We are an ordnance clearance company that builds and repairs its own field equipment. We need a heavy tracked bomb disposal robot: remotely driven, with an arm that inspects, lifts and carries suspicious objects while our people stay behind cover. It works in streets, stairwells, corridors and vehicles, in rain and dust.

In a corridor it must handle things beside it without turning its hull. It must unscrew caps without letting go. The operator needs to see ahead, astern, at the gripper and from above the work. Control is by radio, with a tether as reserve. A stop on the machine, or a lost supply, must leave everything braked.

It also carries and fires our disruptor, without damage to the arm. This tool weighs 5 kg, has a 28 mm barrel and a breech nut 36 mm across and 20 mm long, and recoils with 30 N s. It fires over two wires.

The maker has a general engineering works with cutting, forming, welding, machining, printing and electronics benches, and the usual foundries, forges, moulders, heat treaters, platers and component dealers within reach.

| Target or limit | Value |
|---|---|
| Robots a year | 10 |
| Supply on board | 24 V |
| Payload at full forward reach | 30 kg |
| Payload close in | 50 kg |
| Reach ahead of its own foremost point | at least 1,100 mm |
| Height range of the gripper | floor to 2,200 mm |
| Width of object gripped | up to 300 mm |
| Stairs | 30° |
| Speed on level ground | at least 0.8 km/h |
| Overall width | at most 750 mm |
| Length with the arm stowed | at most 1,900 mm |
| Mass | at most 620 kg |
| Working time on a charge | 2 h |

**Design reasoning**

**What tips it, and what climbs**

Two load cases shape the machine: 30 kg held straight out to one side, and the whole weight on a 30° stair. I plan for 550 kg. Of this the lower arm takes about 20 kg, the forearm with tool holder and camera 19 kg, and the hand 16 kg.

With the arm sideways, payload and arm pull over the track's edge with about 81 kg·m. Some 495 kg of hull and turret hold it down at 0.33 m, with 163 kg·m, a little less because the turret leans out too. That is nearly two to one. On a cross slope the pull grows and the hold shrinks, so the controller board carries a two-axis tilt sensor. By it the controller limits how far the loaded arm may reach downhill, and stops the tracks when the hull leans too far for an arm that is already out. Those limits must be worked out and tried. So weight low in the hull is welcome, and I take two 12 V, 120 Ah gel batteries. Lithium would save mass that the limit doesn't ask me to save.

On the stair each track pulls 550 × 9.81 × sin 30° / 2 = 1.35 kN. At the belt's pitch radius of 70.5 mm this is 95 N m, or about 108 with rolling losses. A 750 W worm gearmotor gives 118 N m continuously and 300 briefly. At 37.5 rpm the belt runs at 277 mm/s, which is 1.0 km/h.

A long fixed track with a raised nose would be simpler, but it can't press down to lift the front over a landing. I choose short front tracks that tilt from 30° down to 60° up. Lifting a third of the weight at 370 mm takes about 670 N m. A 12 kN screw actuator on a 100 mm lever gives 850 at the ends of its stroke. Shaft and actuator sit in the same pair of 20 mm cheeks, so its force closes there and not through the front wall. The front belts need no motor: the first road wheel is a twin with two rows of teeth. The main belt turns one row and the other drives the front belt.

The two middle wheels of each side hang on sprung carriers with 12 mm of travel. The traction motors stand upright at the tail, each held by the side plate and by a stay to the rear wall, because the belt pulls well outside the gearbox.

**Keeping motors out of the arm**

The arm has a 619 mm lower link, a 600 mm forearm and a 660 mm hand, on a shoulder 120 mm ahead of the turret's axis and 695 mm above the floor. Motors at the joints would be the obvious layout. They would load the arm with their own weight, and the shoulder would carry every moment beyond it, about 980 N m with 30 kg.

Instead, all three drives sit in the turret. Three nested shafts leave the housing. The outer one carries the lower arm, and the others drive elbow and wrist by 1:1 chains. Each link then keeps its attitude while the one before it moves, and each drive carries only the weight beyond it times its own link. Rods would do the same, but not through 220°.

With 50 kg and all links level, which is harder than the brief asks:

- Wrist: 50 × 9.81 × 0.60, plus the hand, is about 320 N m. The drive gives 420.
- Elbow: 66 × 9.81 × 0.60, plus the forearm, is about 435 N m, against 680.
- Shoulder: 85 × 9.81 × 0.619, plus the lower arm, is about 580 N m, against 1,380. Nothing it lifts needs that much reserve.

Each drive is a planetary gearmotor on a single-start worm with a 27-tooth bronze wheel. The mesh loses about half: 103 × 27 × 0.5 gives 1,390 N m at the shoulder. The worm's lead angle is 6.3°, too steep to trust for holding, so the motors' brakes hold the arm.

A blow on the jaws must not break teeth. A shear pin would end the mission, so each wheel is wedged between two steel cones by a disc spring. At the shoulder, 2 × 0.11 × 26.5 kN × 47.8 mm / sin 10° slips at 1,600 N m. Elbow and wrist slip at 800 and 500.

The elbow's 16B chain then pulls 800 / 0.0531 = 15.1 kN, a quarter of its 60 kN. The wrist's reinforced 12B chains pull 10.9 kN of 40. The elbow's chain and one of these squeeze the lower tube, 80 x 140 x 4 mm, with 18 MPa on average at its window. That window lets a bar reach the chains' turnbuckles.

The turret turns 400° on a crossed roller ring. On a 15° cross slope, the loaded arm needs 1,073 × sin 15° = 280 N m. The gearmotor's 110 N m through 18 and 84 teeth gives 513.

**Hand and disruptor**

Jaws on parallelograms keep their pads facing each other, and open to 2 × 200 × sin 61° = 350 mm. A screw that moves its bronze nut with 9 kN would give each jaw at least 700 N. At a friction of 0.5 the pads would hold 700 N, and 50 kg weighs 490. That is too little in hand for a bomb in the rain: two to one takes 980 N at each jaw, so the nut gets 9 × 980 / 700 = 12.6 kN. The hand's wiring can't feed a stronger motor, so this one is geared down to 32 rpm and 17 N m, and the jaws take 33 s from open to shut. The nut is 24 mm long, which leaves about 130 MPa of bending in the thin walls beside its thread; 20 mm would leave 190. The M14 screw sees 285 MPa at its cross pin, and the 8 mm cranks stay under 300. The screw's figure is an average: the hole's notch and the motor's torque must still be worked out for repeated gripping. The pads' friction must be tested wet. The screw runs through the roll spindle from a motor in the hand, so the gripper carries no wires and turns without end.

Bolted rigidly, the disruptor would put its shot straight into the forearm. Its nut drops into a cross groove in a cradle that slides 60 mm on two rods. With about 6.4 kg moving, 30 N s carry 70 J. Buffers of 90 N/mm take that in 35 mm, ending at 3.6 kN. Shorter, stiffer ones catch the return.

**Ten a year**

Of the made pieces, only the belts earn moulds at this number, since their lugs must fit my sprockets. They are vulcanised round a steel cord ply. The hull is laser-cut plate, welded; bores that must line up are finished after welding. Shafts and wheels are turned, and splines are hobbed, so the shafts have necks for the hob to run out in. Housing cheeks and arm heads are milled aluminium. Domes are spun, and the camera head's case is laser-sintered in PA12. The worm wheel's teeth wrap the worm, so a ball mill cuts them on an indexing plate. Motors, bearings, chains, cameras, radios and switchgear are bought.

**Wires, assembly and service**

One trunk rises through the turret's 40 mm bore. The arm's cable runs outside in clips, with free loops at the joints, where it can be replaced without opening the arm. The stop button and the controller's watchdog lie in series with the main contactor's coil; either drops it, and the brakes fall in. Stop button, arming key and two relays lie in series with the firing line.

The hull is welded first, then gets its running gear, then batteries and electrics. The turret deck is built aside and bolted on. The shoulder housing follows, then its outer shaft with the lower arm, the two inner shafts, the forearm, the hand's tube and the chains. After these come the worms and motors, the hand's drives and jaws, the camera head and the covers. The main fuse and the fuse block lie under a hatch, each worm mesh has a grease nipple, and the clutches are set with the shoulder's lid off.

**Check against the brief**

- Supply, 24 V: met, by two 12 V batteries in series.
- 30 kg at full reach: met on drives and tipping, on level ground.
- 50 kg close in: met on tipping, as even straight out to one side it makes 81 + 20 × 1.61 = 113 kg·m against a little under 163; on the arm's drives, with the wrist nearest its limit; and on grip, two to one at a friction of 0.5; that friction is to be tested wet.
- Reach ahead: met. Jaw tips reach 1,999 mm from the turret's axis and the level front tracks 755 mm, which leaves 1,244 mm (1,100 asked).
- Height: met, from the floor to 2,574 mm (2,200 asked).
- Grip width: met, 350 mm (300 asked).
- Stairs: not shown yet. 108 of 118 N m leaves 9%, on guessed rolling losses, so the pull must be measured; if it is higher, the gearboxes need 90 to 1, which still gives 0.89 km/h. Tipping backwards must be worked out from the centre of gravity, with the arm as carried on the stair. Grip on wet edges is to be tested.
- Speed: met, 1.0 km/h (at least 0.8).
- Width: met, 670 mm over the wheels (at most 750).
- Stowed length: met, 1,684 mm (at most 1,900) over the level front tracks, with the arm folded back and the hand tipped up.
- Mass: met, 550 kg of 620, to be confirmed on the scales.
- Two hours: to be tested. The batteries hold 2.9 kWh, of which I count on 1.7 at that rate, or 850 W on average.
- Work beside the hull, endless turning and the four views: met by turret, roll axis and cameras at front, rear, hand and head.
- Radio with tether in reserve, and braking on stop or lost supply: provided, to be tested.
- Disruptor: it fits; recoil is to be tested by firing. Before that, the arm's kick must be worked out: with the lower arm upright, 3.6 kN × 0.619 m is 2.2 kN m, the return's 7.2 kN makes twice that, and the shoulder's clutch slips at 1.6. If it does slip, the lower arm must lie nearly in line with the shot.
- Rain and dust: gaskets, glands and lip seals are in place; to be tested.

The weakest spots are the ball bearings at the inner ends of the elbow's and wrist's shafts. When both clutches slip together they see about 15 kN of 19 and 7.5 kN of 7.8, their static ratings. That is too little for a blow, and stays open: the elbow's shaft needs a bearing like the 6308 (24 kN) and the wrist's a 6305 (11.6 kN), with new seats in their cheeks, longer shaft ends and a side cover to match, before release. The chains also need their slack taken up by hand.

The boards are drawn bare, so the tilt sensor doesn't show in the model, and its limits aren't set yet. They hold up the release, and so does the wet test of the pads, since either lack could drop a live bomb.

design.py (build123d, millimetres) builds the pieces and their assembly, and ends with product, the parts list, where each made piece names the folder of its shop programs. Its other words: bodies: what moves as one, the first standing still; joins: how the copies of a body hold; joints: a tree, each at 0 in the pose drawn; stops: copies that meet at the end of a range; loops: pins that close a linkage; couples: gears, screws, belts and cables; springs: their two ends; order: each copy with the way it comes from, and how far; show: about six seconds of the product at work; carries: the load of its use; yearly: how many are made in a year; spec: the ratings, loads, sizes and flows of such a product; drives: what moves each axis; tools: tool points with their payload; harnesses: wires and cables with their ends, holds and runs, cut to length; tolerances: datums, sizes and fits that matter, by piece. Part 1 of 6:

FILE: design.py
"""Heavy tracked bomb disposal robot with tilting front tracks, an arm with five turning axes and jaws, and a camera head. +y is forward; the origin lies under the turret."""
from contextlib import contextmanager
from math import acos, atan2, cos, degrees, hypot, pi, radians, sin, sqrt, tan

from build123d import *


SLEW, LOWER_ANGLE, FORE_ANGLE, HAND_ANGLE, JAW_ANGLE, FRONT_ANGLE, CAMERA_TILT = -8, 68, 13, 1, 17, 29, -12

# ---- Hull
HULL_X, HULL_FRONT, HULL_REAR, HULL_FLOOR, HULL_TOP = 218, 145, -660, 80, 440
WALL, FLOOR_T, RIM_T, RIM_X = 8, 6, 10, 190
INNER_X = HULL_X - WALL
TAIL = [(HULL_REAR, 385), (-900, 385), (-900, 220), (-800, 210), (HULL_REAR, 150)]
DECK_T, DECK_FRONT, DECK_REAR = 15, 165, -150
DECK_TOP = HULL_TOP + DECK_T
DECK_SCREWS = [(s * 199, y) for s in (1, -1) for y in (120, 35, -50, -135)]
COVER_T = 3
FOAM_T, GASKET_T, RUBBER_T, SEAL_T = 3, 2, 1.5, 1.2  # foam and rubber gaskets, free and squeezed
COVER_TOP = HULL_TOP + GASKET_T + COVER_T
COVER_FRONT, HATCH, HATCH_LAND = -152, (-586, -300), 28
COVER_SCREWS = [(s * 200, y) for y in (-215, -282, -625) for s in (1, -1)]
HATCH_ROWS = (HATCH[0] + HATCH_LAND / 2, HATCH[1] - HATCH_LAND / 2)
HATCH_SCREWS = [(s * 200, y) for y in (*HATCH_ROWS, sum(HATCH) / 2) for s in (1, -1)]
HATCH_NUTS = [(s * 67, y) for y in HATCH_ROWS for s in (1, -1)]
SIDE_RAILS = {1: (105, -215, -446), -1: (105, -245, -352, -602)}
RAIL_Z, RAIL_PITCH = 421, 52
STOP_AT, KEY_AT, ISOLATOR_AT, HANDLE_AT, HANDLE_PITCH = (-150, -195), (-102, -186), (-50, -205), (130, -410), 64
AERIAL_X, AERIAL_Y, STAND_H, STAND_W, STAND_T = 160, -630, 270, 50, 3
FRONT_CAMERA = (-90, 275)
FRONT_GLAND_Z, DECK_GLAND = 375, (104, -94)
FRONT_GLANDS = {"front camera": (-85, 4), "actuator": (85, 8.5)}  # x and cable
REAR_GLANDS = {"left motor": (-32, 410, 14.5), "rear camera": (-38, 365, 4), "tether": (38, 365, 6.5), "right motor": (32, 410, 14.5)}  # x, z and cable
VENT_D, VENTS, CHARGE_AT, TOW_EYE = 50, [(165, 392), (-165, 250)], (0, 360), (HULL_REAR - 55, 120)  # on the rear wall
BRIDGE_W, BRIDGE_REAR, BRIDGE_Z, BRIDGE_T = 150, -850, (150, 335), 4
REAR_CAMERA_Y, TETHER_Y = BRIDGE_REAR + 40, BRIDGE_REAR + 90

# ---- Running gear
TRACK_X, BELT_W, BELT_T, CLEAT_H, LUG_H, LUG_W = 285, 96, 9, 16, 15, 56
WHEEL_D, WHEEL_W, WHEEL_DISC, WHEEL_Z, WHEEL_PITCH, FRONT_Y = 180, 100, 22, 115, 290, 270
WHEEL_X = TRACK_X - WHEEL_W / 2
WHEEL_YS = [FRONT_Y - k * WHEEL_PITCH for k in range(4)]
WHEEL_BEARINGS, AXLE_END, DISH, CAP_PCD = (4, 65), 80, 90, 64
ROLLER_D, ROLLER_YS, ROLLER_Z = 110, (66, -587), 325
SPROCKET_D, SPROCKET_AT, SPROCKET_TEETH, SPROCKET_T, SPROCKET_HUB = 132, (-838, 293), 12, 30, 26
BELT_PITCH = pi * (SPROCKET_D + BELT_T) / SPROCKET_TEETH
SAG_R = 2200
CORD_W, CORD_T = 84, 2  # the belts' steel cord ply
GROOVE_D, TWIN_TEETH, TOOTH_W, TOOTH_ROOT, TOOTH_GAP, TOOTH_FLANK, TOOTH_FILLET = 116, 16, 20, 70, 12, 20, 5  # the twin wheel's teeth
SPIGOT_D, WELD_PLAY = 30, 0.2  # of welded axles, pins and pads
FRONT_L, FRONT_WHEEL_X, FRONT_ARM_X, ARM_T = 370, 128, 96, 15
SLIDE_PITCH, SLIDE_L, SLIDE_TRAVEL, JACK_GAP, JACK_Z = 72, 104, 24, 22, 9
ROLLER_SLIDE_L, ROLLER_SLOTS, ROLLER_TRAVEL, ROLLER_JACK_GAP = 116, [(-68, 22), (-68, -22)], (-6, 30), 16  # 30 up takes in 18 of belt
CARRIER_X, CARRIER_T, CARRIER_WHEEL, CARRIER_SPRING, CARRIER_STOP, STOP_PIN_D, BUMP = 221, 12, 115, 235, 180, 16, 6
CARRIER_HALF, CARRIER_BELLY = 24, 43  # the belly leaves 16 of plate under the stop pin's slot
BOSS_D, BOSS_SPIGOT, CARRIER_BOSS_L = 42, 36, 48  # welded bosses for 25 mm bushes
POT_X, POT_D, POT_Z, POT_H, SHELF_Z = 280, 56, 165, 120, 127
SPRING_D, SPRING_WIRE, SPRING_L, SPRING_FREE, SPRING_COILS = 38, 6, 120, 128, 11
TRACTION_X, TRACTION_OFFSET, TRACTION_PCD = 160, 63, 100
TRACTION_SPIGOT, STAY_X, STAY_H, STAY_R, STAY_LUG = 75, 2 * TRACTION_X - INNER_X, 84, 63, (60, 12)  # the stays on the gearboxes' inner faces; length and thickness of their lugs
STAY_SCREWS = [(HULL_REAR - 43 - SPROCKET_AT[0], z) for z in (-26, 0, 26)]
TRUNNION, LEVER_R, LEVER_ANGLE, NOSE_X, NOSE_T, NOSE_SPINE = (250, 410), 100, 155, 42, 20, 45
NOSE_TABS, NOSE_TAB_H = (150, 390), 40
LEVER_PIN = (FRONT_Y + LEVER_R * cos(radians(FRONT_ANGLE + LEVER_ANGLE)), WHEEL_Z + LEVER_R * sin(radians(FRONT_ANGLE + LEVER_ANGLE)))
ACTUATOR_L = hypot(TRUNNION[0] - LEVER_PIN[0], TRUNNION[1] - LEVER_PIN[1])

# ---- Turret
PEDESTAL_D, RING_Z, RING_PCD, RING_INNER_PCD, SPINDLE_PCD = 216, 530, 187, 112, 144
RING_H, SPINDLE_FLANGE, RING_COVER_T = 25, 168, 2
SLEW_MODULE, SLEW_TEETH, PINION_TEETH, GEAR_Z, GEAR_W, GEAR_PCD, PINION_ANGLE = 3, 84, 18, 398, 22, 72, 15
SLEW_CENTRES = SLEW_MODULE * (SLEW_TEETH + PINION_TEETH) / 2
PINION_AT = (SLEW_CENTRES * cos(radians(PINION_ANGLE)), SLEW_CENTRES * sin(radians(PINION_ANGLE)))
SHOULDER_Y, SHOULDER_Z = 120, 695
BASE_Z, CASE_Z, CASE_TOP, CASE_REAR, CASE_FRONT, CHIN_Y, CHIN_Z, CASE_T = 575, 595, 826, 40, 220, 185, 645, 20
CHEEK_XS, CHEEK_T = (-121, -30, 85, 200), 25
CHEEK_SEAT, RING_PLAY = 21, 0.1  # depth of the cheeks' bearing seats; end play of the outer ring under the side cover
CASE_LEFT, CASE_RIGHT = CHEEK_XS[0], CHEEK_XS[-1] + CHEEK_T
CHEEK_MIDS = [x + CHEEK_T / 2 for x in CHEEK_XS]
BASE_SCREW_YS, LID_SCREW_YS, REAR_SCREW_ZS, FRONT_SCREW_ZS = (75, 150), (75, 185), (612, 695, 806), (680, 812)
DOWEL_D, DOWEL_L, BASE_DOWEL_YS, WALL_DOWEL_Z = 12, 28, (100, 172), 735
SIDE_SCREWS = [(52, 632), (120, 603), (209, 656), (205, 775), (130, 813), (55, 775)]
WORM_XS, WORM_MODULE, WORM_TEETH, WORM_D, WORM_L, WHEEL_FACE = (-68, 47, 162), 5, 27, 45, 90, 38
WORM_WHEEL_R = WORM_MODULE * WORM_TEETH / 2
WORM_CENTRES, WORM_WHEEL_TIP = WORM_WHEEL_R + WORM_D / 2, WORM_WHEEL_R + 1.5 * WORM_MODULE
WORM_Z = SHOULDER_Z + WORM_CENTRES
WORM_LEAD, WORM_ROOT_W, WORM_SOCKET, WORM_KEYWAY = pi * WORM_MODULE, 3.5, (19, 36), (6, 12.3)
CONE_D, CONE_ANGLE, CONE_END, SLEEVE_D, CLUTCH_THREAD, CLUTCH_NUT_T, HUB_SPAN = 92, 10, 19.5, 71.5, (70, 1.5), 10, (-27, 37.5)
CLUTCH_SPRINGS = {"Shoulder": ("B", 5, 9, 6.2), "Elbow": ("C", 3.8, 8.7, 6.6), "Wrist": ("C", 3.8, 8.7, 7.6)}  # DIN 2093, 140 x 72: series, thickness, free and set height
SHIM_T, TAKE_UP = 0.5, 1.5  # a clutch hub can follow a thinner shim by that much
WORM_SEAT_DEEP, CAGE_BORE, CAGE_ROOM = 13, 48, 3.5  # a 32006's cup, the shoulder behind it, and the room for its cage
MOTOR_PILOT, MOTOR_SQUARE, WORM_CAP_PCD, SIDE_COVER_PCD, CLUTCH_PCD = 40, 66, 68, 146, 82
BOX_X, BOX_Z, BOX_DEEP, BOX_WALL = (-112, 200), (597, 699), 76, 8
READER_X, READER_Z = -24, 613

# ---- Arm
CHAINS = {"12B": (19.05, 12.07, 11.7, 21.8, 25.2, 16, 6), "16B": (25.4, 15.88, 17, 31.8, 36.1, 21, 8.3)}  # ISO 606: pitch, roller, widths inside, over the plates and over the pins, plate height, pin
SPROCKETS = {"12B": (15, 11, 4, 66), "16B": (13, 16, 5, 72)}  # teeth, their width, their height over the pitch circle, hub
SPROCKET_W, ELBOW_SPROCKET_W, ELBOW_SPROCKET_X = 24, 30, -168
LOWER_LINKS, FORE_LINKS = 80, 78  # pitches round each wrist chain
LOWER_L, FORE_L = [(n - SPROCKETS["12B"][0]) / 2 * CHAINS["12B"][0] for n in (LOWER_LINKS, FORE_LINKS)]
LOWER_X, LOWER_W, LOWER_H, LOWER_R, LOWER_CORNER = -135, 85, 140, 78, 12
FORE_X, FORE_W, FORE_H, FORE_R, FORE_CORNER = -109, 60, 120, 68, 8
TUBE_W = {"Lower": 80, "Forearm": FORE_W}
LOWER_MID, FORE_MID = LOWER_X - LOWER_W + TUBE_W["Lower"] / 2, FORE_X + FORE_W / 2
TUBE_WALL, NECK, HEAD_FLOOR, PILOT_D, PILOT_H, FLANGE_PCD, FLANGE_T = 4, 105, 12, 120, 2, 98, 10
HEADS = {"Lower": (LOWER_R, LOWER_W, LOWER_H, 132), "Forearm": (FORE_R, FORE_W, FORE_H, 118)}  # radius, width, its tube's height, the pocket for the chains
RIM_PCD, COVER_DOWEL_W, TAIL_SCREWS = {"Lower": 144, "Forearm": 127}, {"Lower": 72, "Forearm": 62}, [(148, 18), (148, -18)]
FLANGE_DOWEL, FLANGE_DOWEL_L, HUB_DOWEL_PCD = 10, 20, 74  # they carry the flanges' torque
JOINT_PCD, JOINT_INNER_PCD = 105, 65  # the wrist's crossed roller bearing 55 x 120 x 15
ELBOW_BORE, ELBOW_SEAT, ELBOW_WASHER, ELBOW_RING, ELBOW_PCD, ELBOW_INNER_PCD = 50, 126, 105, 10, 116, 63  # the elbow's axial-radial roller bearing YRT 50, three rings wide
ELBOW_COLLAR, ELBOW_FLANGE = 15, 128
V_RINGS = {"Turret": (SPINDLE_FLANGE, 8, 15, 18, "V-170 S, free bore 153"), "Elbow": (ELBOW_FLANGE, 7, 7.9, 11, "V-130 A, free bore 117"), "Wrist": (PILOT_D, 7, 13, 15.5, "V-120 S, free bore 108")}  # seat, height, base, fitted width, size
ELBOW_CHAIN_X, WRIST_CHAIN_X, FORE_CHAIN_X = -167, -200, -75
CHAIN_PITCHES, BUCKLES = {"Elbow": 57, "Lower wrist": 73, "Upper wrist": 71}, {"12B": (10, 16), "16B": (12, 20)}  # a turnbuckle closes each chain: thread and sleeve
BUCKLE_L, TOMMY_D, TOMMY_PITCH = 68, 5, 6.5  # four cross holes, each 45 degrees on from the last
WINDOWS, WINDOW_L, WINDOW_LAND, WINDOW_LID_T = {"Lower": (300, 48), "Forearm": (195, 36)}, 80, 4, 2  # under the turnbuckles: along the link, and width
IDLER_BOSS = (-6.2, 0, 8.8, BOSS_D, BOSS_SPIGOT)
DOME_R, DOME_H, DOME_T, DOME_EDGE, COVER_TAIL = 54, 24, 1.5, 4.5, 165
WRIST_CAP, WRIST_CAP_SQUARE, WRIST_CAP_T = 54, 34, 6
HEAD_LUGS, SPLITTER_U, TOOL_SOCKET_U, LOWER_CLIPS, CLIP_W, FORE_CLIPS = (50, 88), 144, 420, (180, 310, 440), 41, (260, 460)
SADDLE, SADDLE_T, SADDLE_DROP = (178, 428), 3, 50
SADDLE_SCREWS = [(u, w) for u in (205, 400) for w in (25, -35)]
ROD_D, ROD_X, ROD_W, ROD_SPAN, CRADLE_U, CRADLE_L, CRADLE_TOP, HOLDER_W = 20, 20, 100, (185, 720), 531, 86, 142, 72
BLOCK_T, CRADLE_FOOT, BED_W, SUPPORT_FOOT, RECOIL, BUFFER_D, BUFFER_L, BUFFER_FREE = 20, 84, 120, 13, 60, 32, 195, 200
RETURN_L, RETURN_FREE, BACK_STOP_T, BREECH_NUT, BARREL_D, TOMMY_L = 49, 50, 14, (36, 20), 28, 30  # the return buffers; the tool's breech nut and barrel
NAME_PLATE = (275, 115, 44)  # along the lower arm, length, height

# ---- Hand
HAND_X, HAND_SIZE, HAND_WALL, HAND_CORNER, HAND_REAR, HAND_FRONT = 35, 120, 5, 5, -195, 85
HAND_LID, HAND_WINDOW = (-175, 73, -55, 55), (-155, 54, -49, 49)
HAND_LID_SCREWS = [(u, w) for u in (-165, 63) for w in (30, -30)]
ROLL_MODULE, ROLL_TEETH, ROLL_PINION, NOSE_PCD, PALM_PCD, SMALL_MOTOR_PCD = 1.5, 44, 17, 90, 80, 32
ROLL_AT = ROLL_MODULE * (ROLL_TEETH + ROLL_PINION) / 2 * cos(pi / 4)
PILLARS = [(34, 40), (-34, 40), (-34, -40)]
OUTER_PIVOT, INNER_PIVOT, LINK_L, LINK_W, LINK_T, JAW_T, JAW_TIP, JAW_OPEN = (46, 215), (16, 259), 200, 22, 8, 20, 660, 61
CRANK, LINK_PLAY, PAD_T, PAD_L = 30, 0.2, 3, 190
JAW_NUT_L, JAW_SCREW_END = 24, 245  # the screw still fills the nut with the jaws wide open
TOE_IN = 0.35  # degrees: the tips touch first, and the pads lie flat once the pins' play is taken up

# ---- Camera head
POST_U, POST_W, POST_H = -80, 150, 76
PAN_CASE, PAN_CORNER, PAN_WALL, TILT_Z, SHELF_H, HEAD_MOTOR_SQUARE = (112, 140, 136), 32, 4, 68, 100, 28
POST_D, STRUT_FOOT, BRACKET_T = 54, 18, 4
HEAD_PAD, HEAD_FLANGE = 20, 1.5  # length and flange of the bushes

# ---- Electrics
BATTERY, BATTERY_X, BATTERY_Y = (176, 410, 212), 98, -405
BATTERY_TOP = HULL_FLOOR + FLOOR_T + BATTERY[2]
BATTERY_PLAY, BATTERY_POST_D, CUSHION_T, CUSHION_SET = 1.5, 16, 12, 8  # room a side and foam, free and squeezed, for a case within 2 of its sizes
BAR_Z = BATTERY_TOP + CUSHION_SET
BAR_YS, BAR_T, MOUNT_X, MOUNT_H, POLE_FUSE_H = (-440, -215), 8, 140, 15, 12
FUSE_BAR_T, FUSE_STUD, FUSE_STUD_L = 3, (0, -28), 24
TRAY_Z, TRAY_T, TRAY_Y, TRAY_X = BAR_Z + BAR_T + MOUNT_H, 5, (-560, -195), 180
BOARDS = {"drive": (170, 64), "controller": (150, 88), "node": (88, 72)}
BOARD_T, BOARD_LIFT, BOARD_EDGE = 2.4, 6, 4
TRAY_BOARDS = {"drive": (92, -255), "controller": (-95, -267)}
TRAY_UNITS = {  # x, y, turn, case, M6 studs
    "Main fuse": (55, -530, 0, (70, 30, 32), [(24, 0), (-24, 0), (0, 0)]),
    "Contactor": (-55, -530, 0, (54, 46, 40), [(14, 0), (-14, 0)]),
    "Fuse block": (0, -455, 0, (124, 50, 40), [(-52, -12), (52, -12), *((x, 12) for x in (-10, 10, -52, -31, 52, 31)), (10, -12), (-31, -12)]),
    "Traction controller": (0, -362, 0, (136, 90, 26), [(-10, -5), (10, -5), (56, -28), (56, -8), (-56, -28), (-56, -8)]),
    "Radio modem": (148, -510, 90, (62, 50, 24), []),
    "Video transmitter": (-148, -510, 90, (62, 50, 24), []),
}
TRAY_TIES, WALL_TIES = {"coil": (-98, -395), "Radio modem": (160, -365), "Video transmitter": (-160, -365)}, (25, -100)
FOOT, TRUNK_CLIPS = 14, ((-20, -204), (-13, 640))
TURRET_BOARD, CHANNEL_XS, MOTOR_PLUG_Y = (99, 657), (-55, -21, 13), -23

# ---- Standard parts
PITCH = {3: 0.5, 4: 0.7, 5: 0.8, 6: 1, 8: 1.25, 10: 1.5, 12: 1.75, 14: 2}
TAP_DRILL = {3: 2.5, 4: 3.3, 5: 4.2, 6: 5, 8: 6.8, 10: 8.5, 12: 10.2, 14: 12}
CLEAR = {3: 3.4, 4: 4.5, 5: 5.5, 6: 6.6, 8: 9, 10: 11, 12: 13}
HEAD_D = {3: 5.5, 4: 7, 5: 8.5, 6: 10, 8: 13, 10: 16, 12: 18}
HEX_KEY = {"Cap": {3: 2.5, 4: 3, 5: 4, 6: 5, 8: 6, 10: 8}, "Low": {3: 2, 4: 2.5, 5: 3, 6: 4, 8: 5, 10: 6}, "Set": {4: 2, 6: 3, 8: 4}}
PRESS = 0.02  # interference of a bearing's or dowel's seat
CLINCH = {4: (5.4, 8, 2), 6: (8.7, 11, 4)}  # shank, body, height
GLANDS = {4: 12, 6.5: 12, 8.5: 16, 14.5: 25}  # thread by cable
KEYS = {30: (8, 7, 4)}  # by shaft: width, height, depth of seat; DIN 6885
SPLINE_MODULE, SPLINE_PLAY, RUN_OUT, HOB_CONE = 1, 0.03, 10, 8  # involute splines, named by their outside diameter; the relief for the hob, and the cone on a collar behind it
BUSH_25, BUSH_30 = (25, 28, 16.5, 35, 1.5), (30, 34, 16, 42, 2)  # ISO 3547 flanged bushes: bore, outside, length, flange and its thickness
LEAD_IN = 0.8
BEARINGS = {"6205": (25, 52, 15, 33.6), "6008": (40, 68, 15, 50), "6208": (40, 80, 18, 53), "32006": (30, 55, 17, 42), "32011": (55, 90, 23, 71), "32012": (60, 95, 23, 76)}  # bore, outside, width, inner ring
WORM_JOURNAL, WORM_SEAT, WORM_BEARING_W, _ = BEARINGS["32006"]

UP, DOWN = (Align.CENTER, Align.CENTER, Align.MIN), (Align.CENTER, Align.CENTER, Align.MAX)
CUT = Mode.SUBTRACT


# ======== Features that many pieces share
def polar(r, angle, centre=(0, 0)):
    return centre[0] + r * cos(radians(angle)), centre[1] + r * sin(radians(angle))


def circle_of(pcd, count, start=0, centre=(0, 0)):
    return [polar(pcd / 2, start + 360 * k / count, centre) for k in range(count)]


def corners(w, h, centre=(0, 0)):
    return [(centre[0] + a * w / 2, centre[1] + b * h / 2) for a in (1, -1) for b in (1, -1)]


def board_holes(kind, centre=(0, 0)):
    return corners(*(v - 2 * BOARD_EDGE for v in BOARDS[kind]), centre)


def facing(at, out, x=None):
    return Plane(at, x_dir=x, z_dir=out).location


def on_top(points, z):
    return [Pos(x, y, z) for x, y in points]


def underneath(points, z):
    return [Pos(x, y, z) * Rot(180, 0, 0) for x, y in points]


def outline(points, radius=0):
    with BuildSketch() as shape:
        Polygon(*points, align=None)
        if radius:
            fillet(shape.vertices(), radius)
    return shape.sketch


def panel(x0, x1, y0, y1, radius=0):
    return outline([(x0, y0), (x1, y0), (x1, y1), (x0, y1)], radius)


def half_section(start, outer, bore=(), edge=0.5):
    """Half the section of a turned piece. outer and bore run from start as (diameter, to z), or (diameter, to z, end diameter) for a cone; square edges are broken."""
    def side(steps):
        z, points = start, []
        for d, end, *cone in steps:
            points += [(d / 2, z), ((cone or [d])[0] / 2, end)]
            z = end
        return points

    ring = side(outer) + side(bore or [(0, outer[-1][1])])[::-1]
    ring = [Vector(p) for p, q in zip(ring, ring[1:] + ring[:1]) if p != q]
    points = []
    for a, b, c in zip(ring[-1:] + ring, ring, ring[1:] + ring[:1]):
        u, v = (b - a).normalized(), (c - b).normalized()
        size = min(edge, (b - a).length / 2.5, (c - b).length / 2.5)
        points += [b - u * size, b + v * size] if b.X and size and u.cross(v).Z > 0.99 else [b]
    return Plane.XZ * outline([(p.X, p.Y) for p in points])


def holes(points, d):
    """Through holes along z."""
    with Locations(*points):
        Hole(d / 2)


def drilled(places, d, depth):
    with Locations(*places):
        Cylinder(d / 2, depth, align=DOWN, mode=CUT)


def tapped(places, d, depth):
    """Blind threads; the tap drill runs three pitches deeper and ends in its point."""
    r, deep = TAP_DRILL[d] / 2, depth + 3 * PITCH[d]
    drilled(places, d, depth)
    drilled(places, 2 * r, deep)
    with Locations(*[p * Pos(0, 0, -deep) for p in places]):
        Cone(0, r, r * tan(radians(31)), align=DOWN, mode=CUT)


def countersunk(places, d, depth):
    """For ISO 10642 heads."""
    drilled(places, CLEAR[d], depth)
    with Locations(*places):
        Cone(d / 2, 1.12 * d, 0.62 * d, align=DOWN, mode=CUT)


def lead_in(places, d):
    with Locations(*places):
        Cone(d / 2 - LEAD_IN, d / 2 + LEAD_IN, 2 * LEAD_IN, align=DOWN, mode=CUT)


def keyway(d, z0, z1):
    """Broached through a hub, toward +x."""
    w, h, seat = KEYS[d]
    with Locations((0, 0, z0)):
        Box(d / 2 + h - seat + 0.2, w, z1 - z0, align=(Align.MIN, Align.CENTER, Align.MIN), mode=CUT)


def key_seat(d, z0, z1):
    """Milled in a shaft toward +x."""
    w, _, seat = KEYS[d]
    with BuildSketch(Plane.YZ.offset(d / 2 - seat)) as slot:
        with Locations((0, (z0 + z1) / 2)):
            SlotOverall(z1 - z0, w, rotation=90)
    extrude(slot.sketch, seat + 6, mode=CUT)


def hexagon(flats, z=0):
    with BuildSketch(Plane.XY.offset(z)) as shape:
        RegularPolygon(flats / 2, 6, major_radius=False)
    return shape.sketch


def half_tooth(module, teeth, backlash, r):
    """The angle from the middle of an involute tooth of 20 degrees to its flank, at that radius."""
    pitch = module * teeth / 2
    base = pitch * cos(radians(20))
    involute = lambda r: tan(acos(base / max(r, base))) - acos(base / max(r, base))
    return degrees((pi * module / 2 - backlash) / (2 * pitch) + involute(pitch) - involute(r))


def gear_outline(module, teeth, backlash):
    """The first tooth lies on +x."""
    pitch = module * teeth / 2
    base, tip, root = pitch * cos(radians(20)), pitch + module, pitch - 1.25 * module
    half = lambda r: half_tooth(module, teeth, backlash, r)
    foot = max(root, base)
    with BuildSketch() as gear:
        with BuildLine():
            for k in range(teeth):
                a, b = 360 * k / teeth, 360 * (k + 1) / teeth
                for s in (1, -1):
                    ThreePointArc(*[polar(r, a + s * half(r)) for r in (foot, (foot + tip) / 2, tip)])
                    if foot > root:
                        Line(polar(root, a + s * half(foot)), polar(foot, a + s * half(foot)))
                Line(polar(tip, a - half(tip)), polar(tip, a + half(tip)))
                Line(polar(root, a + half(foot)), polar(root, b - half(foot)))
        make_face()
    return gear.sketch


def spline_teeth(d):
    return round(d / SPLINE_MODULE) - 2


def spline_bore(d):
    return d - 3.8 * SPLINE_MODULE


def spline(d, z0, z1):
    """Hobbed on a shaft."""
    teeth = gear_outline(SPLINE_MODULE, spline_teeth(d), SPLINE_PLAY)
    with BuildSketch(Plane.XY.offset(z0)) as gaps:
        Circle(d / 2 + 1)
        add(teeth, mode=CUT)
    extrude(gaps.sketch, z1 - z0, mode=CUT)


def spline_broach(d):
    """The corners of the broach that cuts a hub for that spline."""
    n = spline_teeth(d)
    flank = [(r, half_tooth(SPLINE_MODULE, n, -SPLINE_PLAY, r)) for r in (spline_bore(d) / 2 + 0.05, d / 2 - SPLINE_MODULE, d / 2 + 0.1)]
    return [polar(r, 360 * k / n + s * half) for k in range(n) for s in (-1, 1) for r, half in flank[::-s]]


def spline_hole(d, z0, z1):
    extrude(Pos(0, 0, z0) * outline(spline_broach(d)), z1 - z0, mode=CUT)


# ======== Hull
def hull_side(side):
    pivots = [y + CARRIER_WHEEL for y in WHEEL_YS[1:3]]
    with BuildPart() as plate:
        extrude(outline([(HULL_FRONT, HULL_FLOOR), (HULL_FRONT, HULL_TOP), (HULL_REAR, HULL_TOP), *TAIL, (HULL_REAR, HULL_FLOOR)], 4), WALL)
        holes([(WHEEL_YS[3], WHEEL_Z), (ROLLER_YS[1], ROLLER_Z), *((y, WHEEL_Z) for y in pivots)], SPIGOT_D + WELD_PLAY)  # axle pads and carrier pins
        holes([(y - CARRIER_STOP, WHEEL_Z) for y in pivots], STOP_PIN_D + WELD_PLAY)
        holes([SPROCKET_AT], TRACTION_SPIGOT + 0.4)
        extrude(Pos(SPROCKET_AT) * panel(-80, 0, -21, 21), WALL, mode=CUT)  # way in for its shaft
        holes(circle_of(TRACTION_PCD, 4, 45, SPROCKET_AT), CLEAR[8])
        holes([(SPROCKET_AT[0] + y, SPROCKET_AT[1] + z) for y, z in STAY_SCREWS], 9)  # for a driver to reach the stay's screws
        holes([(y + s * RAIL_PITCH / 2, RAIL_Z) for y in SIDE_RAILS[side] for s in (1, -1)], 6)
        holes([(ROLLER_YS[0] + y, ROLLER_Z + z) for z, y in ROLLER_SLOTS], 8)
    return plate.part


def make_right_side():
    return hull_side(1)


def make_left_side():
    return hull_side(-1)


def make_hull_floor():
    with BuildPart() as floor:
        extrude(panel(-INNER_X, INNER_X, HULL_REAR + WALL, HULL_FRONT - WALL), FLOOR_T)
    return floor.part


def make_front_wall():
    with BuildPart() as wall:
        extrude(panel(-INNER_X, INNER_X, HULL_FLOOR, HULL_TOP), WALL)
        for x, cable in FRONT_GLANDS.values():
            holes([(x, FRONT_GLAND_Z)], GLANDS[cable])
        with Locations(*[(s * (NOSE_X + NOSE_T / 2), z) for s in (1, -1) for z in NOSE_TABS]):
            Box(NOSE_T + 0.6, NOSE_TAB_H + 0.4, WALL, align=UP, mode=CUT)  # for the nose cheeks' tabs, welded shut
    return wall.part


def make_rear_wall():
    with BuildPart() as wall:
        extrude(panel(-INNER_X, INNER_X, HULL_FLOOR, HULL_TOP), WALL)
        for x, z, cable in REAR_GLANDS.values():
            holes([(x, z)], GLANDS[cable])
        holes(VENTS, VENT_D + 0.4)
        holes([CHARGE_AT], 22.4)
    return wall.part


def make_tow_lug():
    """Stands on the rear wall in line with the floor, and takes a 2 t shackle."""
    y, z = TOW_EYE
    with BuildPart() as lug:
        with BuildSketch() as shape:
            Polygon((HULL_REAR, HULL_FLOOR + 8), (HULL_REAR, z + 80), (y - 30, z + 22), (y - 30, HULL_FLOOR + 8), align=None)
            fillet(shape.vertices().group_by(Axis.X)[0], 26)
            with Locations(TOW_EYE):
                Circle(11, mode=CUT)
        extrude(amount=ARM_T)
    return lug.part


def make_stay_lug():
    """On the rear wall, in front of a traction gearbox; the origin is the sprocket's axis."""
    wall, (length, thick) = HULL_REAR - SPROCKET_AT[0], STAY_LUG
    with BuildPart() as lug:
        with BuildSketch() as shape:
            add(panel(wall - length, wall, -STAY_H / 2, STAY_H / 2))
            fillet(shape.vertices().group_by(Axis.X)[0], 8)
        extrude(amount=thick)
        holes(STAY_SCREWS, CLEAR[8])
    return lug.part


def make_gearbox_stay():
    """Ties a gearbox's inner face to the rear wall. With the side's tail, 108 away, it takes the belt's overhang of 302 N m as a push and a pull of 2.8 kN."""
    with BuildPart() as stay:
        with BuildSketch():
            Circle(STAY_R)
            add(panel(0, HULL_REAR - SPROCKET_AT[0] - 12, -STAY_H / 2, STAY_H / 2, 8))
        extrude(amount=WALL)
        holes([(0, 0)], TRACTION_SPIGOT + 0.4)
        holes(circle_of(TRACTION_PCD, 4, 45), CLEAR[8])
        holes(STAY_SCREWS, 8)
    return stay.part


def make_hull_rim():
    with BuildPart() as rim:
        extrude(panel(-INNER_X, INNER_X, HULL_REAR + WALL, HULL_FRONT - WALL), RIM_T)
        extrude(panel(-RIM_X, RIM_X, -642, DECK_REAR - 15, 8), RIM_T, mode=CUT)
        extrude(panel(5 - RIM_X, RIM_X - 5, DECK_REAR + 15, DECK_FRONT, 8), RIM_T, mode=CUT)
        holes(DECK_SCREWS, 10)
        holes(COVER_SCREWS + HATCH_SCREWS, 6)
    return rim.part


def make_battery_frame():
    w, l, _ = BATTERY
    with BuildPart() as frame:
        extrude(panel(-200, 200, -l / 2 - 16, l / 2 + 16, 10), FLOOR_T)
        for x in (BATTERY_X, -BATTERY_X):
            extrude(panel(x - w / 2 - BATTERY_PLAY, x + w / 2 + BATTERY_PLAY, -l / 2 - BATTERY_PLAY, l / 2 + BATTERY_PLAY, 3), FLOOR_T, mode=CUT)
        holes([(0, y - BATTERY_Y) for y in BAR_YS], 10.4)
    return frame.part


def make_battery_post():
    with BuildPart() as post:
        revolve(half_section(0.5, [(10, FLOOR_T), (BATTERY_POST_D, BATTERY[2] + CUSHION_SET)]), Axis.Z)
        tapped([Pos(0, 0, BATTERY[2] + CUSHION_SET)], 8, 16)
    return post.part


def make_battery_bar():
    with BuildPart() as bar:
        extrude(panel(-MOUNT_X - 15, MOUNT_X + 15, -15, 15, 5), BAR_T)
        holes([(0, 0)], CLEAR[8])
        holes([(MOUNT_X, 0), (-MOUNT_X, 0)], 6)
    return bar.part


def make_battery_cushion():
    with BuildPart() as cushion:
        extrude(panel(20, MOUNT_X + 10, -15, 15, 3), CUSHION_T)
    return cushion.part


def make_tray():
    with BuildPart() as tray:
        extrude(panel(-TRAY_X, TRAY_X, *TRAY_Y, 10), TRAY_T)
        holes([(s * MOUNT_X, y) for s in (1, -1) for y in BAR_YS], CLEAR[6])
        holes([p for x, y, turn, case, _ in TRAY_UNITS.values() for p in circle_of(case[0] + FOOT, 2, turn, (x, y))], 4)
        holes(TRUNK_CLIPS[:1], 4)
        holes([p for kind, at in TRAY_BOARDS.items() for p in board_holes(kind, at)], 3)
    return tray.part


def make_nose_cheek():
    """Carries both the tilt shaft and the actuator, so that the actuator's force stays out of the hull's wall."""
    back, (y, z) = HULL_FRONT - FRONT_Y, (TRUNNION[0] - FRONT_Y, TRUNNION[1] - WHEEL_Z)
    with BuildPart() as cheek:
        with BuildSketch() as shape:
            Polygon((back, -35), (48, -50), (48, 40), (back + NOSE_SPINE, 92), (back + NOSE_SPINE, z - 70), (y + 24, z - 22), (y + 24, z + 24), (back, z + 24), align=None)
            fillet(shape.vertices().filter_by_position(Axis.X, back + 1, 48), 22)
            with Locations(*[(back, tab - WHEEL_Z) for tab in NOSE_TABS]):
                Rectangle(WALL + 2, NOSE_TAB_H)
            Circle(28, mode=CUT)
            with Locations(polar(LEVER_R, FRONT_ANGLE + LEVER_ANGLE)):
                Circle(13, mode=CUT)  # way in for the actuator's pin
        extrude(amount=NOSE_T)
        holes([(y, z)], 16)
    return cheek.part


def bent_section(path, thickness):
    """The edge of a bent sheet whose middle runs through path; inside radii are one and a half thicknesses."""
    points = [Vector(p) for p in path]
    ways = [(b - a).normalized() for a, b in zip(points, points[1:])]
    normals = [Vector(-w.Y, w.X) for w in ways]
    mitres = [normals[0], *((a + b) / (1 + a.dot(b)) for a, b in zip(normals, normals[1:])), normals[-1]]
    sides = {s: [p + m * s * thickness / 2 for p, m in zip(points, mitres)] for s in (1, -1)}
    with BuildSketch() as edge:
        Polygon(*sides[-1], *sides[1][::-1], align=None)
        for k in range(1, len(points) - 1):
            for s in (1, -1):
                inside = s * ways[k - 1].cross(ways[k]).Z > 0
                fillet(edge.vertices().sort_by_distance(sides[s][k])[0], thickness * (1.5 if inside else 2.5))
    return edge.sketch


BRIDGE_PATH = [(HULL_REAR, BRIDGE_Z[1]), (BRIDGE_REAR, BRIDGE_Z[1]), (BRIDGE_REAR, 235), (BRIDGE_REAR + 60, 175)]


def make_rear_bridge():
    with BuildPart() as bridge:
        extrude(bent_section(BRIDGE_PATH, BRIDGE_T), BRIDGE_W / 2, both=True)
        drilled([facing((REAR_CAMERA_Y, BRIDGE_Z[1] + BRIDGE_T / 2, z), (0, 1, 0)) for z in (-53, 3)], 4, BRIDGE_T)  # camera
        drilled([facing((BRIDGE_REAR - BRIDGE_T / 2, 275, -30), (-1, 0, 0))], CLEAR[12], BRIDGE_T)  # tether guide
        drilled([facing((TETHER_Y, BRIDGE_Z[1] + BRIDGE_T / 2, z), (0, 1, 0)) for z in (10, 66)], 4, BRIDGE_T)  # tether socket
    return bridge.part


def make_bridge_rib():
    top = BRIDGE_Z[1] - BRIDGE_T / 2
    with BuildPart() as rib:
        extrude(outline([(HULL_REAR, BRIDGE_Z[0]), (HULL_REAR, top), (BRIDGE_REAR + 12, top), (BRIDGE_REAR + 12, top - 30)]), FLOOR_T)
    return rib.part


CAMERA_ARM_SCREWS = [(FRONT_CAMERA[0] + s * 16, DECK_FRONT - 35) for s in (1, -1)]


def make_turret_deck():
    with BuildPart() as deck:
        extrude(panel(-HULL_X, HULL_X, DECK_REAR, DECK_FRONT, 6), DECK_T)
        holes([(0, 0)], 170.4)
        holes([PINION_AT], 40.4)
        holes(circle_of(66, 4, 45, PINION_AT), CLEAR[8])
        holes(circle_of(RING_PCD, 12), 8)
        holes(DECK_SCREWS, CLEAR[10])
        holes(CAMERA_ARM_SCREWS, 6)
        holes([DECK_GLAND], GLANDS[8.5])
    return deck.part


def make_cover_gasket():
    with BuildPart() as gasket:
        extrude(panel(-HULL_X, HULL_X, HULL_REAR, COVER_FRONT, 4), FOAM_T)
        extrude(panel(-RIM_X, RIM_X, -642, DECK_REAR - 15, 8), FOAM_T, mode=CUT)
        holes(COVER_SCREWS + HATCH_SCREWS, 12.4)  # washers limit its squeeze
    return gasket.part


STAND_PATH = [(-67, STAND_T / 2), (-30, STAND_T / 2), (-30, STAND_H - STAND_T / 2), (20, STAND_H - STAND_T / 2)]
STAND_SCREWS = [(-47, 0), (-58, 0)]


def hatch_way():
    return panel(-184, 184, HATCH[0] + HATCH_LAND, HATCH[1] - HATCH_LAND, 12)


def make_deck_cover():
    with BuildPart() as cover:
        extrude(panel(-HULL_X, HULL_X, HULL_REAR, COVER_FRONT, 4), COVER_T)
        extrude(hatch_way(), COVER_T, mode=CUT)
        holes(COVER_SCREWS + HATCH_SCREWS, CLEAR[6])
        holes(HATCH_NUTS, CLINCH[6][0])
        holes([STOP_AT, KEY_AT, ISOLATOR_AT], 22.4)  # IEC 60947-5-1 panel holes
        holes([(s * (AERIAL_X + x), AERIAL_Y + y) for s in (1, -1) for x, y in STAND_SCREWS], CLEAR[5])
        holes([(s * AERIAL_X, AERIAL_Y) for s in (1, -1)], 7)
    return cover.part


def make_fuse_hatch():
    with BuildPart() as hatch:
        extrude(panel(-HULL_X, HULL_X, *HATCH, 4), COVER_T)
        holes(HATCH_SCREWS + HATCH_NUTS, CLEAR[6])
        holes(circle_of(HANDLE_PITCH, 2, 90, HANDLE_AT), CLEAR[5])
    return hatch.part


def make_hatch_gasket():
    with BuildPart() as gasket:
        extrude(panel(-HULL_X, HULL_X, *HATCH, 4), FOAM_T)
        extrude(hatch_way(), FOAM_T, mode=CUT)
        holes(HATCH_SCREWS + HATCH_NUTS, 12.4)
    return gasket.part


def make_aerial_stand():
    with BuildPart() as stand:
        extrude(bent_section(STAND_PATH, STAND_T), STAND_W / 2, both=True)
        for low, high in ((50, 185), (200, STAND_H - 22)):  # windows between two slim legs
            extrude(Plane.YZ.offset(STAND_PATH[1][0]) * panel(low, high, -16, 16, 5), STAND_T, both=True, mode=CUT)
        drilled([facing((x, STAND_T, z), (0, 1, 0)) for x, z in STAND_SCREWS], CLEAR[5], STAND_T)
        drilled([facing((0, STAND_H, 0), (0, 1, 0))], CLEAR[12], STAND_T)
    return stand.part


def make_stand_rib():
    with BuildPart() as rib:
        extrude(outline([(-67, 0), (21, 0), (21, 55), (-18, 125), (-18, STAND_H - 25), (14, STAND_H), (-31.5, STAND_H), (-31.5, 60), (-67, 12)]), STAND_T)
    return rib.part


def make_side_rail():
    with BuildPart() as rail:
        extrude(panel(-37, 37, -13, 17, 5), 10)
        holes(circle_of(RAIL_PITCH, 2), CLEAR[6])
    return rail.part


def make_camera_arm():
    x, y = FRONT_CAMERA
    with BuildPart() as arm:
        extrude(outline([(x - 28, DECK_FRONT - 48), (x + 28, DECK_FRONT - 48), (x + 38, y + 20), (x - 38, y + 20)], 8), 10)
        holes(CAMERA_ARM_SCREWS, CLEAR[6])
        holes(circle_of(56, 2, 0, FRONT_CAMERA), 4)
    return arm.part


# ======== Running gear
def make_axle_pad():
    with BuildPart() as pad:
        revolve(half_section(-WALL + 2, [(SPIGOT_D, 0), (58, ARM_T)], [(0, ARM_T - 9), (SPIGOT_D + WELD_PLAY, ARM_T)]), Axis.Z)
    return pad.part


def make_stub_axle():
    """Located by its spigot and welded round its foot; the end screw only keeps the wheel on."""
    with BuildPart() as axle:
        revolve(half_section(-10, [(SPIGOT_D, -2), (40, 2), (32, WHEEL_BEARINGS[0]), (25, AXLE_END)]), Axis.Z)
        tapped([Pos(0, 0, AXLE_END)], 12, 24)
    return axle.part


def tread(start):
    """Two discs that carry the belt, with room for its lugs between them."""
    return [(WHEEL_D, start + WHEEL_DISC), (GROOVE_D, start + WHEEL_W - WHEEL_DISC), (WHEEL_D, start + WHEEL_W - 4)]


WHEEL_FACE_STEPS = [(52 - PRESS, DISH), (100, WHEEL_W, 120)]
WHEEL_EDGE = (WHEEL_D, WHEEL_W, WHEEL_D - 14)


def make_road_wheel():
    with BuildPart() as wheel:
        revolve(half_section(0, [*tread(0), WHEEL_EDGE], [(52 - PRESS, WHEEL_BEARINGS[0] + 15), (46, WHEEL_BEARINGS[1]), *WHEEL_FACE_STEPS], 1), Axis.Z)
        tapped(on_top(circle_of(CAP_PCD, 6), DISH), 5, 12)
    return wheel.part


TOOTH_ROWS = [x - WHEEL_X + WHEEL_W / 2 for x in (FRONT_WHEEL_X, WHEEL_X)]


def twin_wheel_blank():
    start, outside = FRONT_WHEEL_X - WHEEL_X, []
    for z in TOOTH_ROWS:
        disc, groove, _ = tread(z - WHEEL_W / 2)
        outside += [disc, (GROOVE_D, z - TOOTH_W / 2), (WHEEL_D, z + TOOTH_W / 2), groove]
    with BuildPart() as wheel:
        revolve(half_section(start, [*outside, tread(0)[-1], WHEEL_EDGE], [(68 - PRESS, start + 19), (60, start + 22), (46, WHEEL_BEARINGS[1]), *WHEEL_FACE_STEPS], 1), Axis.Z)
        tapped(on_top(circle_of(CAP_PCD, 6), DISH), 5, 12)
    return wheel.part


def make_twin_wheel():
    """The first road wheel and the front belt's sprocket in one: the main belt's lugs turn it by one row of teeth, and the other pushes the front belt's."""
    blank, deep = twin_wheel_blank(), WHEEL_D / 2 - TOOTH_ROOT
    mouth = TOOTH_GAP / 2 + deep * tan(radians(TOOTH_FLANK))
    with BuildSketch() as space:
        Polygon((0, -TOOTH_GAP / 2), (deep, -mouth), (deep, mouth), (0, TOOTH_GAP / 2), align=None)
        fillet(space.vertices().group_by(Axis.X)[0], TOOTH_FILLET)
    with BuildPart() as wheel:
        add(blank)
        with BuildSketch(*[Plane.XY.offset(z) for z in TOOTH_ROWS]):
            with PolarLocations(TOOTH_ROOT, TWIN_TEETH):
                add(space.sketch)
        extrude(amount=TOOTH_W / 2, both=True, mode=CUT)
    return wheel.part


def make_return_roller():
    with BuildPart() as roller:
        revolve(half_section(0, [(ROLLER_D, WHEEL_DISC), (72, WHEEL_W - WHEEL_DISC), (ROLLER_D, DISH), (ROLLER_D, 94, 96)], [(52 - PRESS, WHEEL_BEARINGS[0] + 15), (46, WHEEL_BEARINGS[1]), (52 - PRESS, 94)], 1), Axis.Z)
    return roller.part


def make_hub_cap():
    with BuildPart() as cap:
        revolve(half_section(AXLE_END - DISH, [(51.8, 0), (78, 5), (48, 10, 44)], [(40, 7), (0, 10)]), Axis.Z)
        holes(circle_of(CAP_PCD, 6), CLEAR[5])
    return cap.part


def make_track_sprocket():
    """Its teeth push the belt's lugs."""
    with BuildPart() as sprocket:
        with BuildSketch():
            Circle(SPROCKET_D / 2 - 2)
            with PolarLocations(SPROCKET_D / 2 - LUG_H + 5, SPROCKET_TEETH, 180 / SPROCKET_TEETH):
                Circle(8, mode=CUT)
                Polygon(polar(8, -112), (14, -14.3), (14, 14.3), polar(8, 112), align=None, mode=CUT)
        extrude(amount=SPROCKET_T)
        Hole(15)
        keyway(30, 0, SPROCKET_T)
    return sprocket.part


def make_sprocket_flange():
    """One on each side of the sprocket carries the belt."""
    with BuildPart() as flange:
        revolve(half_section(SPROCKET_T / 2, [(70, WHEEL_W / 2 - WHEEL_DISC), (SPROCKET_D, 36), (108, 44, 100)], [(30, SPROCKET_HUB), (52, 44, 66)], 1), Axis.Z)
        keyway(30, 0, SPROCKET_HUB)
        drilled(on_top(circle_of(82, 6), 44), 8.5, 16)
    return flange.part


def make_sprocket_washer():
    with BuildPart() as washer:
        revolve(half_section(0, [(51, 5)], [(CLEAR[10], 5)]), Axis.Z)
    return washer.part


def belt_wheels(which):
    """Centre and radius of what a belt runs round, anticlockwise; the sag of the top run counts as a hollow."""
    r = WHEEL_D / 2
    if which == "front":
        return [((0, 0), r), ((FRONT_L, 0), r)]
    half = (ROLLER_YS[0] - ROLLER_YS[1]) / 2
    sag = (ROLLER_YS[1] + half, ROLLER_Z + ((SAG_R + ROLLER_D / 2) ** 2 - half**2) ** 0.5)
    return [(SPROCKET_AT, SPROCKET_D / 2), ((WHEEL_YS[3], WHEEL_Z), r), ((FRONT_Y, WHEEL_Z), r), ((ROLLER_YS[0], ROLLER_Z), ROLLER_D / 2), (sag, -SAG_R), ((ROLLER_YS[1], ROLLER_Z), ROLLER_D / 2)]


def wraps(wheels):
    """For each wheel: centre, radius, the direction of the belt's outside where it runs on, and the angle that it turns."""
    leaves = [degrees(atan2(b[1] - a[1], b[0] - a[0]) - acos(max(-1, min(1, round((r - s) / hypot(b[0] - a[0], b[1] - a[1]), 10))))) for (a, r), (b, s) in zip(wheels, wheels[1:] + wheels[:1])]
    return [(c, r, on, (off - on) % 360 - 360 * (r < 0)) for (c, r), on, off in zip(wheels, leaves[-1:] + leaves, leaves)]


def loop_outline(wheels, out):
    arcs = [[polar(r + out, on + f * turn, c) for f in (0, 0.5, 1)] for c, r, on, turn in wraps(wheels)]
    with BuildSketch() as loop:
        with BuildLine():
            for arc, following in zip(arcs, arcs[1:] + arcs[:1]):
                ThreePointArc(*arc)
                if (Vector(arc[2]) - Vector(following[0])).length > 0.01:
                    Line(arc[2], following[0])
        make_face()
    return loop.sketch

def along_loop(wheels, out, pitch, first=0):
    """Places at even steps round a belt or chain, with x pointing outward."""
    spans, all_wraps = [], wraps(wheels)
    for (c, r, on, turn), (c2, r2, on2, _) in zip(all_wraps, all_wraps[1:] + all_wraps[:1]):
        spans += [(radians(turn) * (r + out), c, r, on, turn), ((Vector(polar(r, on2, c)) - Vector(polar(r2, on2, c2))).length, c, r, on2, 0)]
    length = sum(span[0] for span in spans)
    count, places = round(length / pitch), []
    for k in range(count):
        s = (first + k) * length / count % length
        for run, c, r, on, turn in spans:
            if s < run:
                places.append(Pos(*c) * Rot(0, 0, on + turn * s / run) * Pos(r + out, 0 if turn else s))
                break
            s -= run
    return places


def lug_angle(places, centre):
    """Where the middle one of the lugs on a wheel points."""
    on_wheel = [p.position - Vector(centre) for p in places if (p.position - Vector(centre)).length < (WHEEL_D + BELT_T) / 2 + 0.01]
    middle = on_wheel[len(on_wheel) // 2]
    return degrees(atan2(middle.Y, middle.X))


LUGS = {"main": along_loop(belt_wheels("main"), BELT_T / 2, BELT_PITCH, 0.5)}
TWIN_TURN = lug_angle(LUGS["main"], (FRONT_Y, WHEEL_Z))
LUGS["front"] = along_loop(belt_wheels("front"), BELT_T / 2, BELT_PITCH, (TWIN_TURN - FRONT_ANGLE) * TWIN_TEETH / 360 % 1)


def cord_ply(which):
    wheels = belt_wheels(which)
    with BuildPart() as ply:
        extrude(loop_outline(wheels, (BELT_T + CORD_T) / 2), CORD_W / 2, both=True)
        extrude(loop_outline(wheels, (BELT_T - CORD_T) / 2), CORD_W / 2, both=True, mode=CUT)
    return ply.part


def belt_form(which):
    """The belt as its mould shapes it."""
    wheels, half, places = belt_wheels(which), BELT_T / 2, LUGS[which]
    with BuildPart() as lug:  # drives and guides; its tapered ends lead it in between a wheel's discs
        for x, length, width in ((-2, 22, LUG_W), (-half - LUG_H, 10, LUG_W - 4)):
            with BuildSketch(Plane.YZ.offset(x)):
                Rectangle(length, width)
        loft(ruled=True)
    with BuildPart() as track:
        extrude(loop_outline(wheels, BELT_T), BELT_W / 2, both=True)
        extrude(loop_outline(wheels, 0), BELT_W / 2, both=True, mode=CUT)
        with BuildSketch():  # cleats
            with Locations(*places):
                Polygon((0, -12), (half + CLEAT_H, -8), (half + CLEAT_H, 8), (0, 12), align=None)
        extrude(amount=BELT_W / 2, both=True)
        with Locations(*places):
            add(lug.part)
        drilled([p * Rot(turn, 0, 0) * Pos(0, 0, BELT_W / 2) for p in places[::3] for turn in (0, 180)], 4, (BELT_W - CORD_W) / 2)  # left by the pins that hold the ply
    return track.part


def belt(which):
    """Rubber vulcanised round a ply of steel cords, which lies on the pitch line and stretches 0.05% at the drive's peak pull."""
    form, ply = belt_form(which), cord_ply(which)
    with BuildPart() as track:
        add(form)
        add(ply, mode=CUT)
    return track.part


def make_main_belt():
    return belt("main")


def make_front_belt():
    return belt("front")


def make_tension_slide():
    with BuildPart() as slide:
        extrude(panel(-SLIDE_L / 2, SLIDE_L / 2, -24, 24, 6), ARM_T)
        holes([(0, 0)], SPIGOT_D + WELD_PLAY)
        holes(circle_of(SLIDE_PITCH, 2), 10)
    return slide.part


def make_roller_slide():
    """Tensions the main belt from outside the hull; x is up."""
    with BuildPart() as slide:
        with BuildSketch():
            add(outline([(24, -24), (24, 24), (-45, 40), (-ROLLER_SLIDE_L, 40), (-ROLLER_SLIDE_L, -40), (-45, -40)], 6))
            with Locations(*[(z - sum(ROLLER_TRAVEL) / 2, y) for z, y in ROLLER_SLOTS]):
                SlotCenterToCenter(ROLLER_TRAVEL[1] - ROLLER_TRAVEL[0], CLEAR[10], mode=CUT)
        extrude(amount=ARM_T)
        holes([(0, 0)], SPIGOT_D + WELD_PLAY)
    return slide.part


def make_jack_lug():
    with BuildPart() as lug:
        extrude(panel(-8, 8, -22, 22, 2), ARM_T)
        drilled([facing((8, 0, JACK_Z), (1, 0, 0))], 6, 16)
    return lug.part


CARRIER_END = CARRIER_BOSS_L + BUSH_25[4] + 0.3


def make_carrier_pin():
    gap = CARRIER_X - HULL_X
    with BuildPart() as pin:
        revolve(half_section(-WALL - 6, [(SPIGOT_D, 0), (38, gap - BUSH_25[4]), (24.97, gap + CARRIER_END)]), Axis.Z)
        tapped([Pos(0, 0, gap + CARRIER_END)], 8, 16)
    return pin.part


def make_stop_pin():
    """Solid, and welded round its head inside the hull, which so stays tight."""
    with BuildPart() as pin:
        revolve(half_section(-6, [(24, 0), (STOP_PIN_D, CARRIER_X + CARRIER_T - INNER_X)]), Axis.Z)
    return pin.part


def bevelled_bore(d, mouth, z0, z1):
    return [(mouth, z0 + (mouth - d) / 2, d), (d, z1 - (mouth - d) / 2), (d, z1, mouth)]


def boss_blank(z0, step, z1, first, second, bore=BUSH_25[1]):
    return half_section(z0, [(first, step), (second, z1)], bevelled_bore(bore, BUSH_25[1] + 1, z0, z1))


CARRIER_BOSS = (0, CARRIER_T, CARRIER_BOSS_L, BOSS_SPIGOT, BOSS_D)


def make_carrier_boss():
    """Its two bushes take the wheel's overhang, and its turned length sets the end play."""
    with BuildPart() as boss:
        revolve(boss_blank(*CARRIER_BOSS), Axis.Z)
    return boss.part


def make_wheel_carrier():
    rear, half = -CARRIER_SPRING - 22, CARRIER_HALF
    belly = [(x - CARRIER_STOP, -y) for x, y in ((-48, half), (-18, CARRIER_BELLY), (18, CARRIER_BELLY), (48, half))]
    with BuildPart() as carrier:
        extrude(outline([(rear, -half), *belly, (half, -half), (half, half), (rear, half)], 4), CARRIER_T)
        holes([(0, 0)], BOSS_SPIGOT + WELD_PLAY)
        holes([(-CARRIER_WHEEL, 0)], SPIGOT_D + WELD_PLAY)
        with BuildSketch():  # the stop pin's slot
            SlotArc(Edge.make_circle(CARRIER_STOP, start_angle=180, end_angle=180 + BUMP), STOP_PIN_D + 0.4)
        extrude(amount=CARRIER_T, both=True, mode=CUT)
    return carrier.part


def make_spring_shelf():
    with BuildPart() as shelf:
        with BuildSketch() as shape:
            with Locations((CARRIER_X + CARRIER_T - POT_X, 0)):
                Rectangle(POT_X - CARRIER_X - CARRIER_T + 22, 42, align=(Align.MIN, Align.CENTER))
            fillet(shape.vertices().group_by(Axis.X)[-1], 18)
            Circle(6.2, mode=CUT)
        extrude(amount=CARRIER_T)
    return shelf.part


def make_spring_pot():
    with BuildPart() as pot:
        revolve(half_section(0, [(POT_D, POT_H - 4), (POT_D, POT_H, POT_D - 8)], [(46, POT_H - 14), (0, POT_H)], 1), Axis.Z)
        holes([(0, 0)], 12)
    return pot.part


def make_pot_web():
    with BuildPart() as web:
        extrude(outline([(HULL_X, POT_Z + 5), (POT_X - POT_D / 2, POT_Z + 15), (POT_X - POT_D / 2, POT_Z + 90), (HULL_X, POT_Z + 110)]), CARRIER_T)
    return web.part


def make_spring_seat():
    with BuildPart() as seat:
        revolve(half_section(-6, [(12, 0), (SPRING_D, 4), (SPRING_D - 2 * SPRING_WIRE - 0.5, 14)]), Axis.Z)
    return seat.part


def make_wheel_spring():
    with BuildPart() as spring:
        Cylinder(SPRING_D / 2, SPRING_L, align=UP)
        Hole(SPRING_D / 2 - SPRING_WIRE)
    return spring.part


HUB_L, TILT_BORE, TILT_SHIM_T = 44.7, 50, 1
TILT_PIN = -15
TILT_PINS = (-FRONT_ARM_X - TILT_PIN, TILT_PIN - ARM_T / 2, FRONT_ARM_X + TILT_PIN)
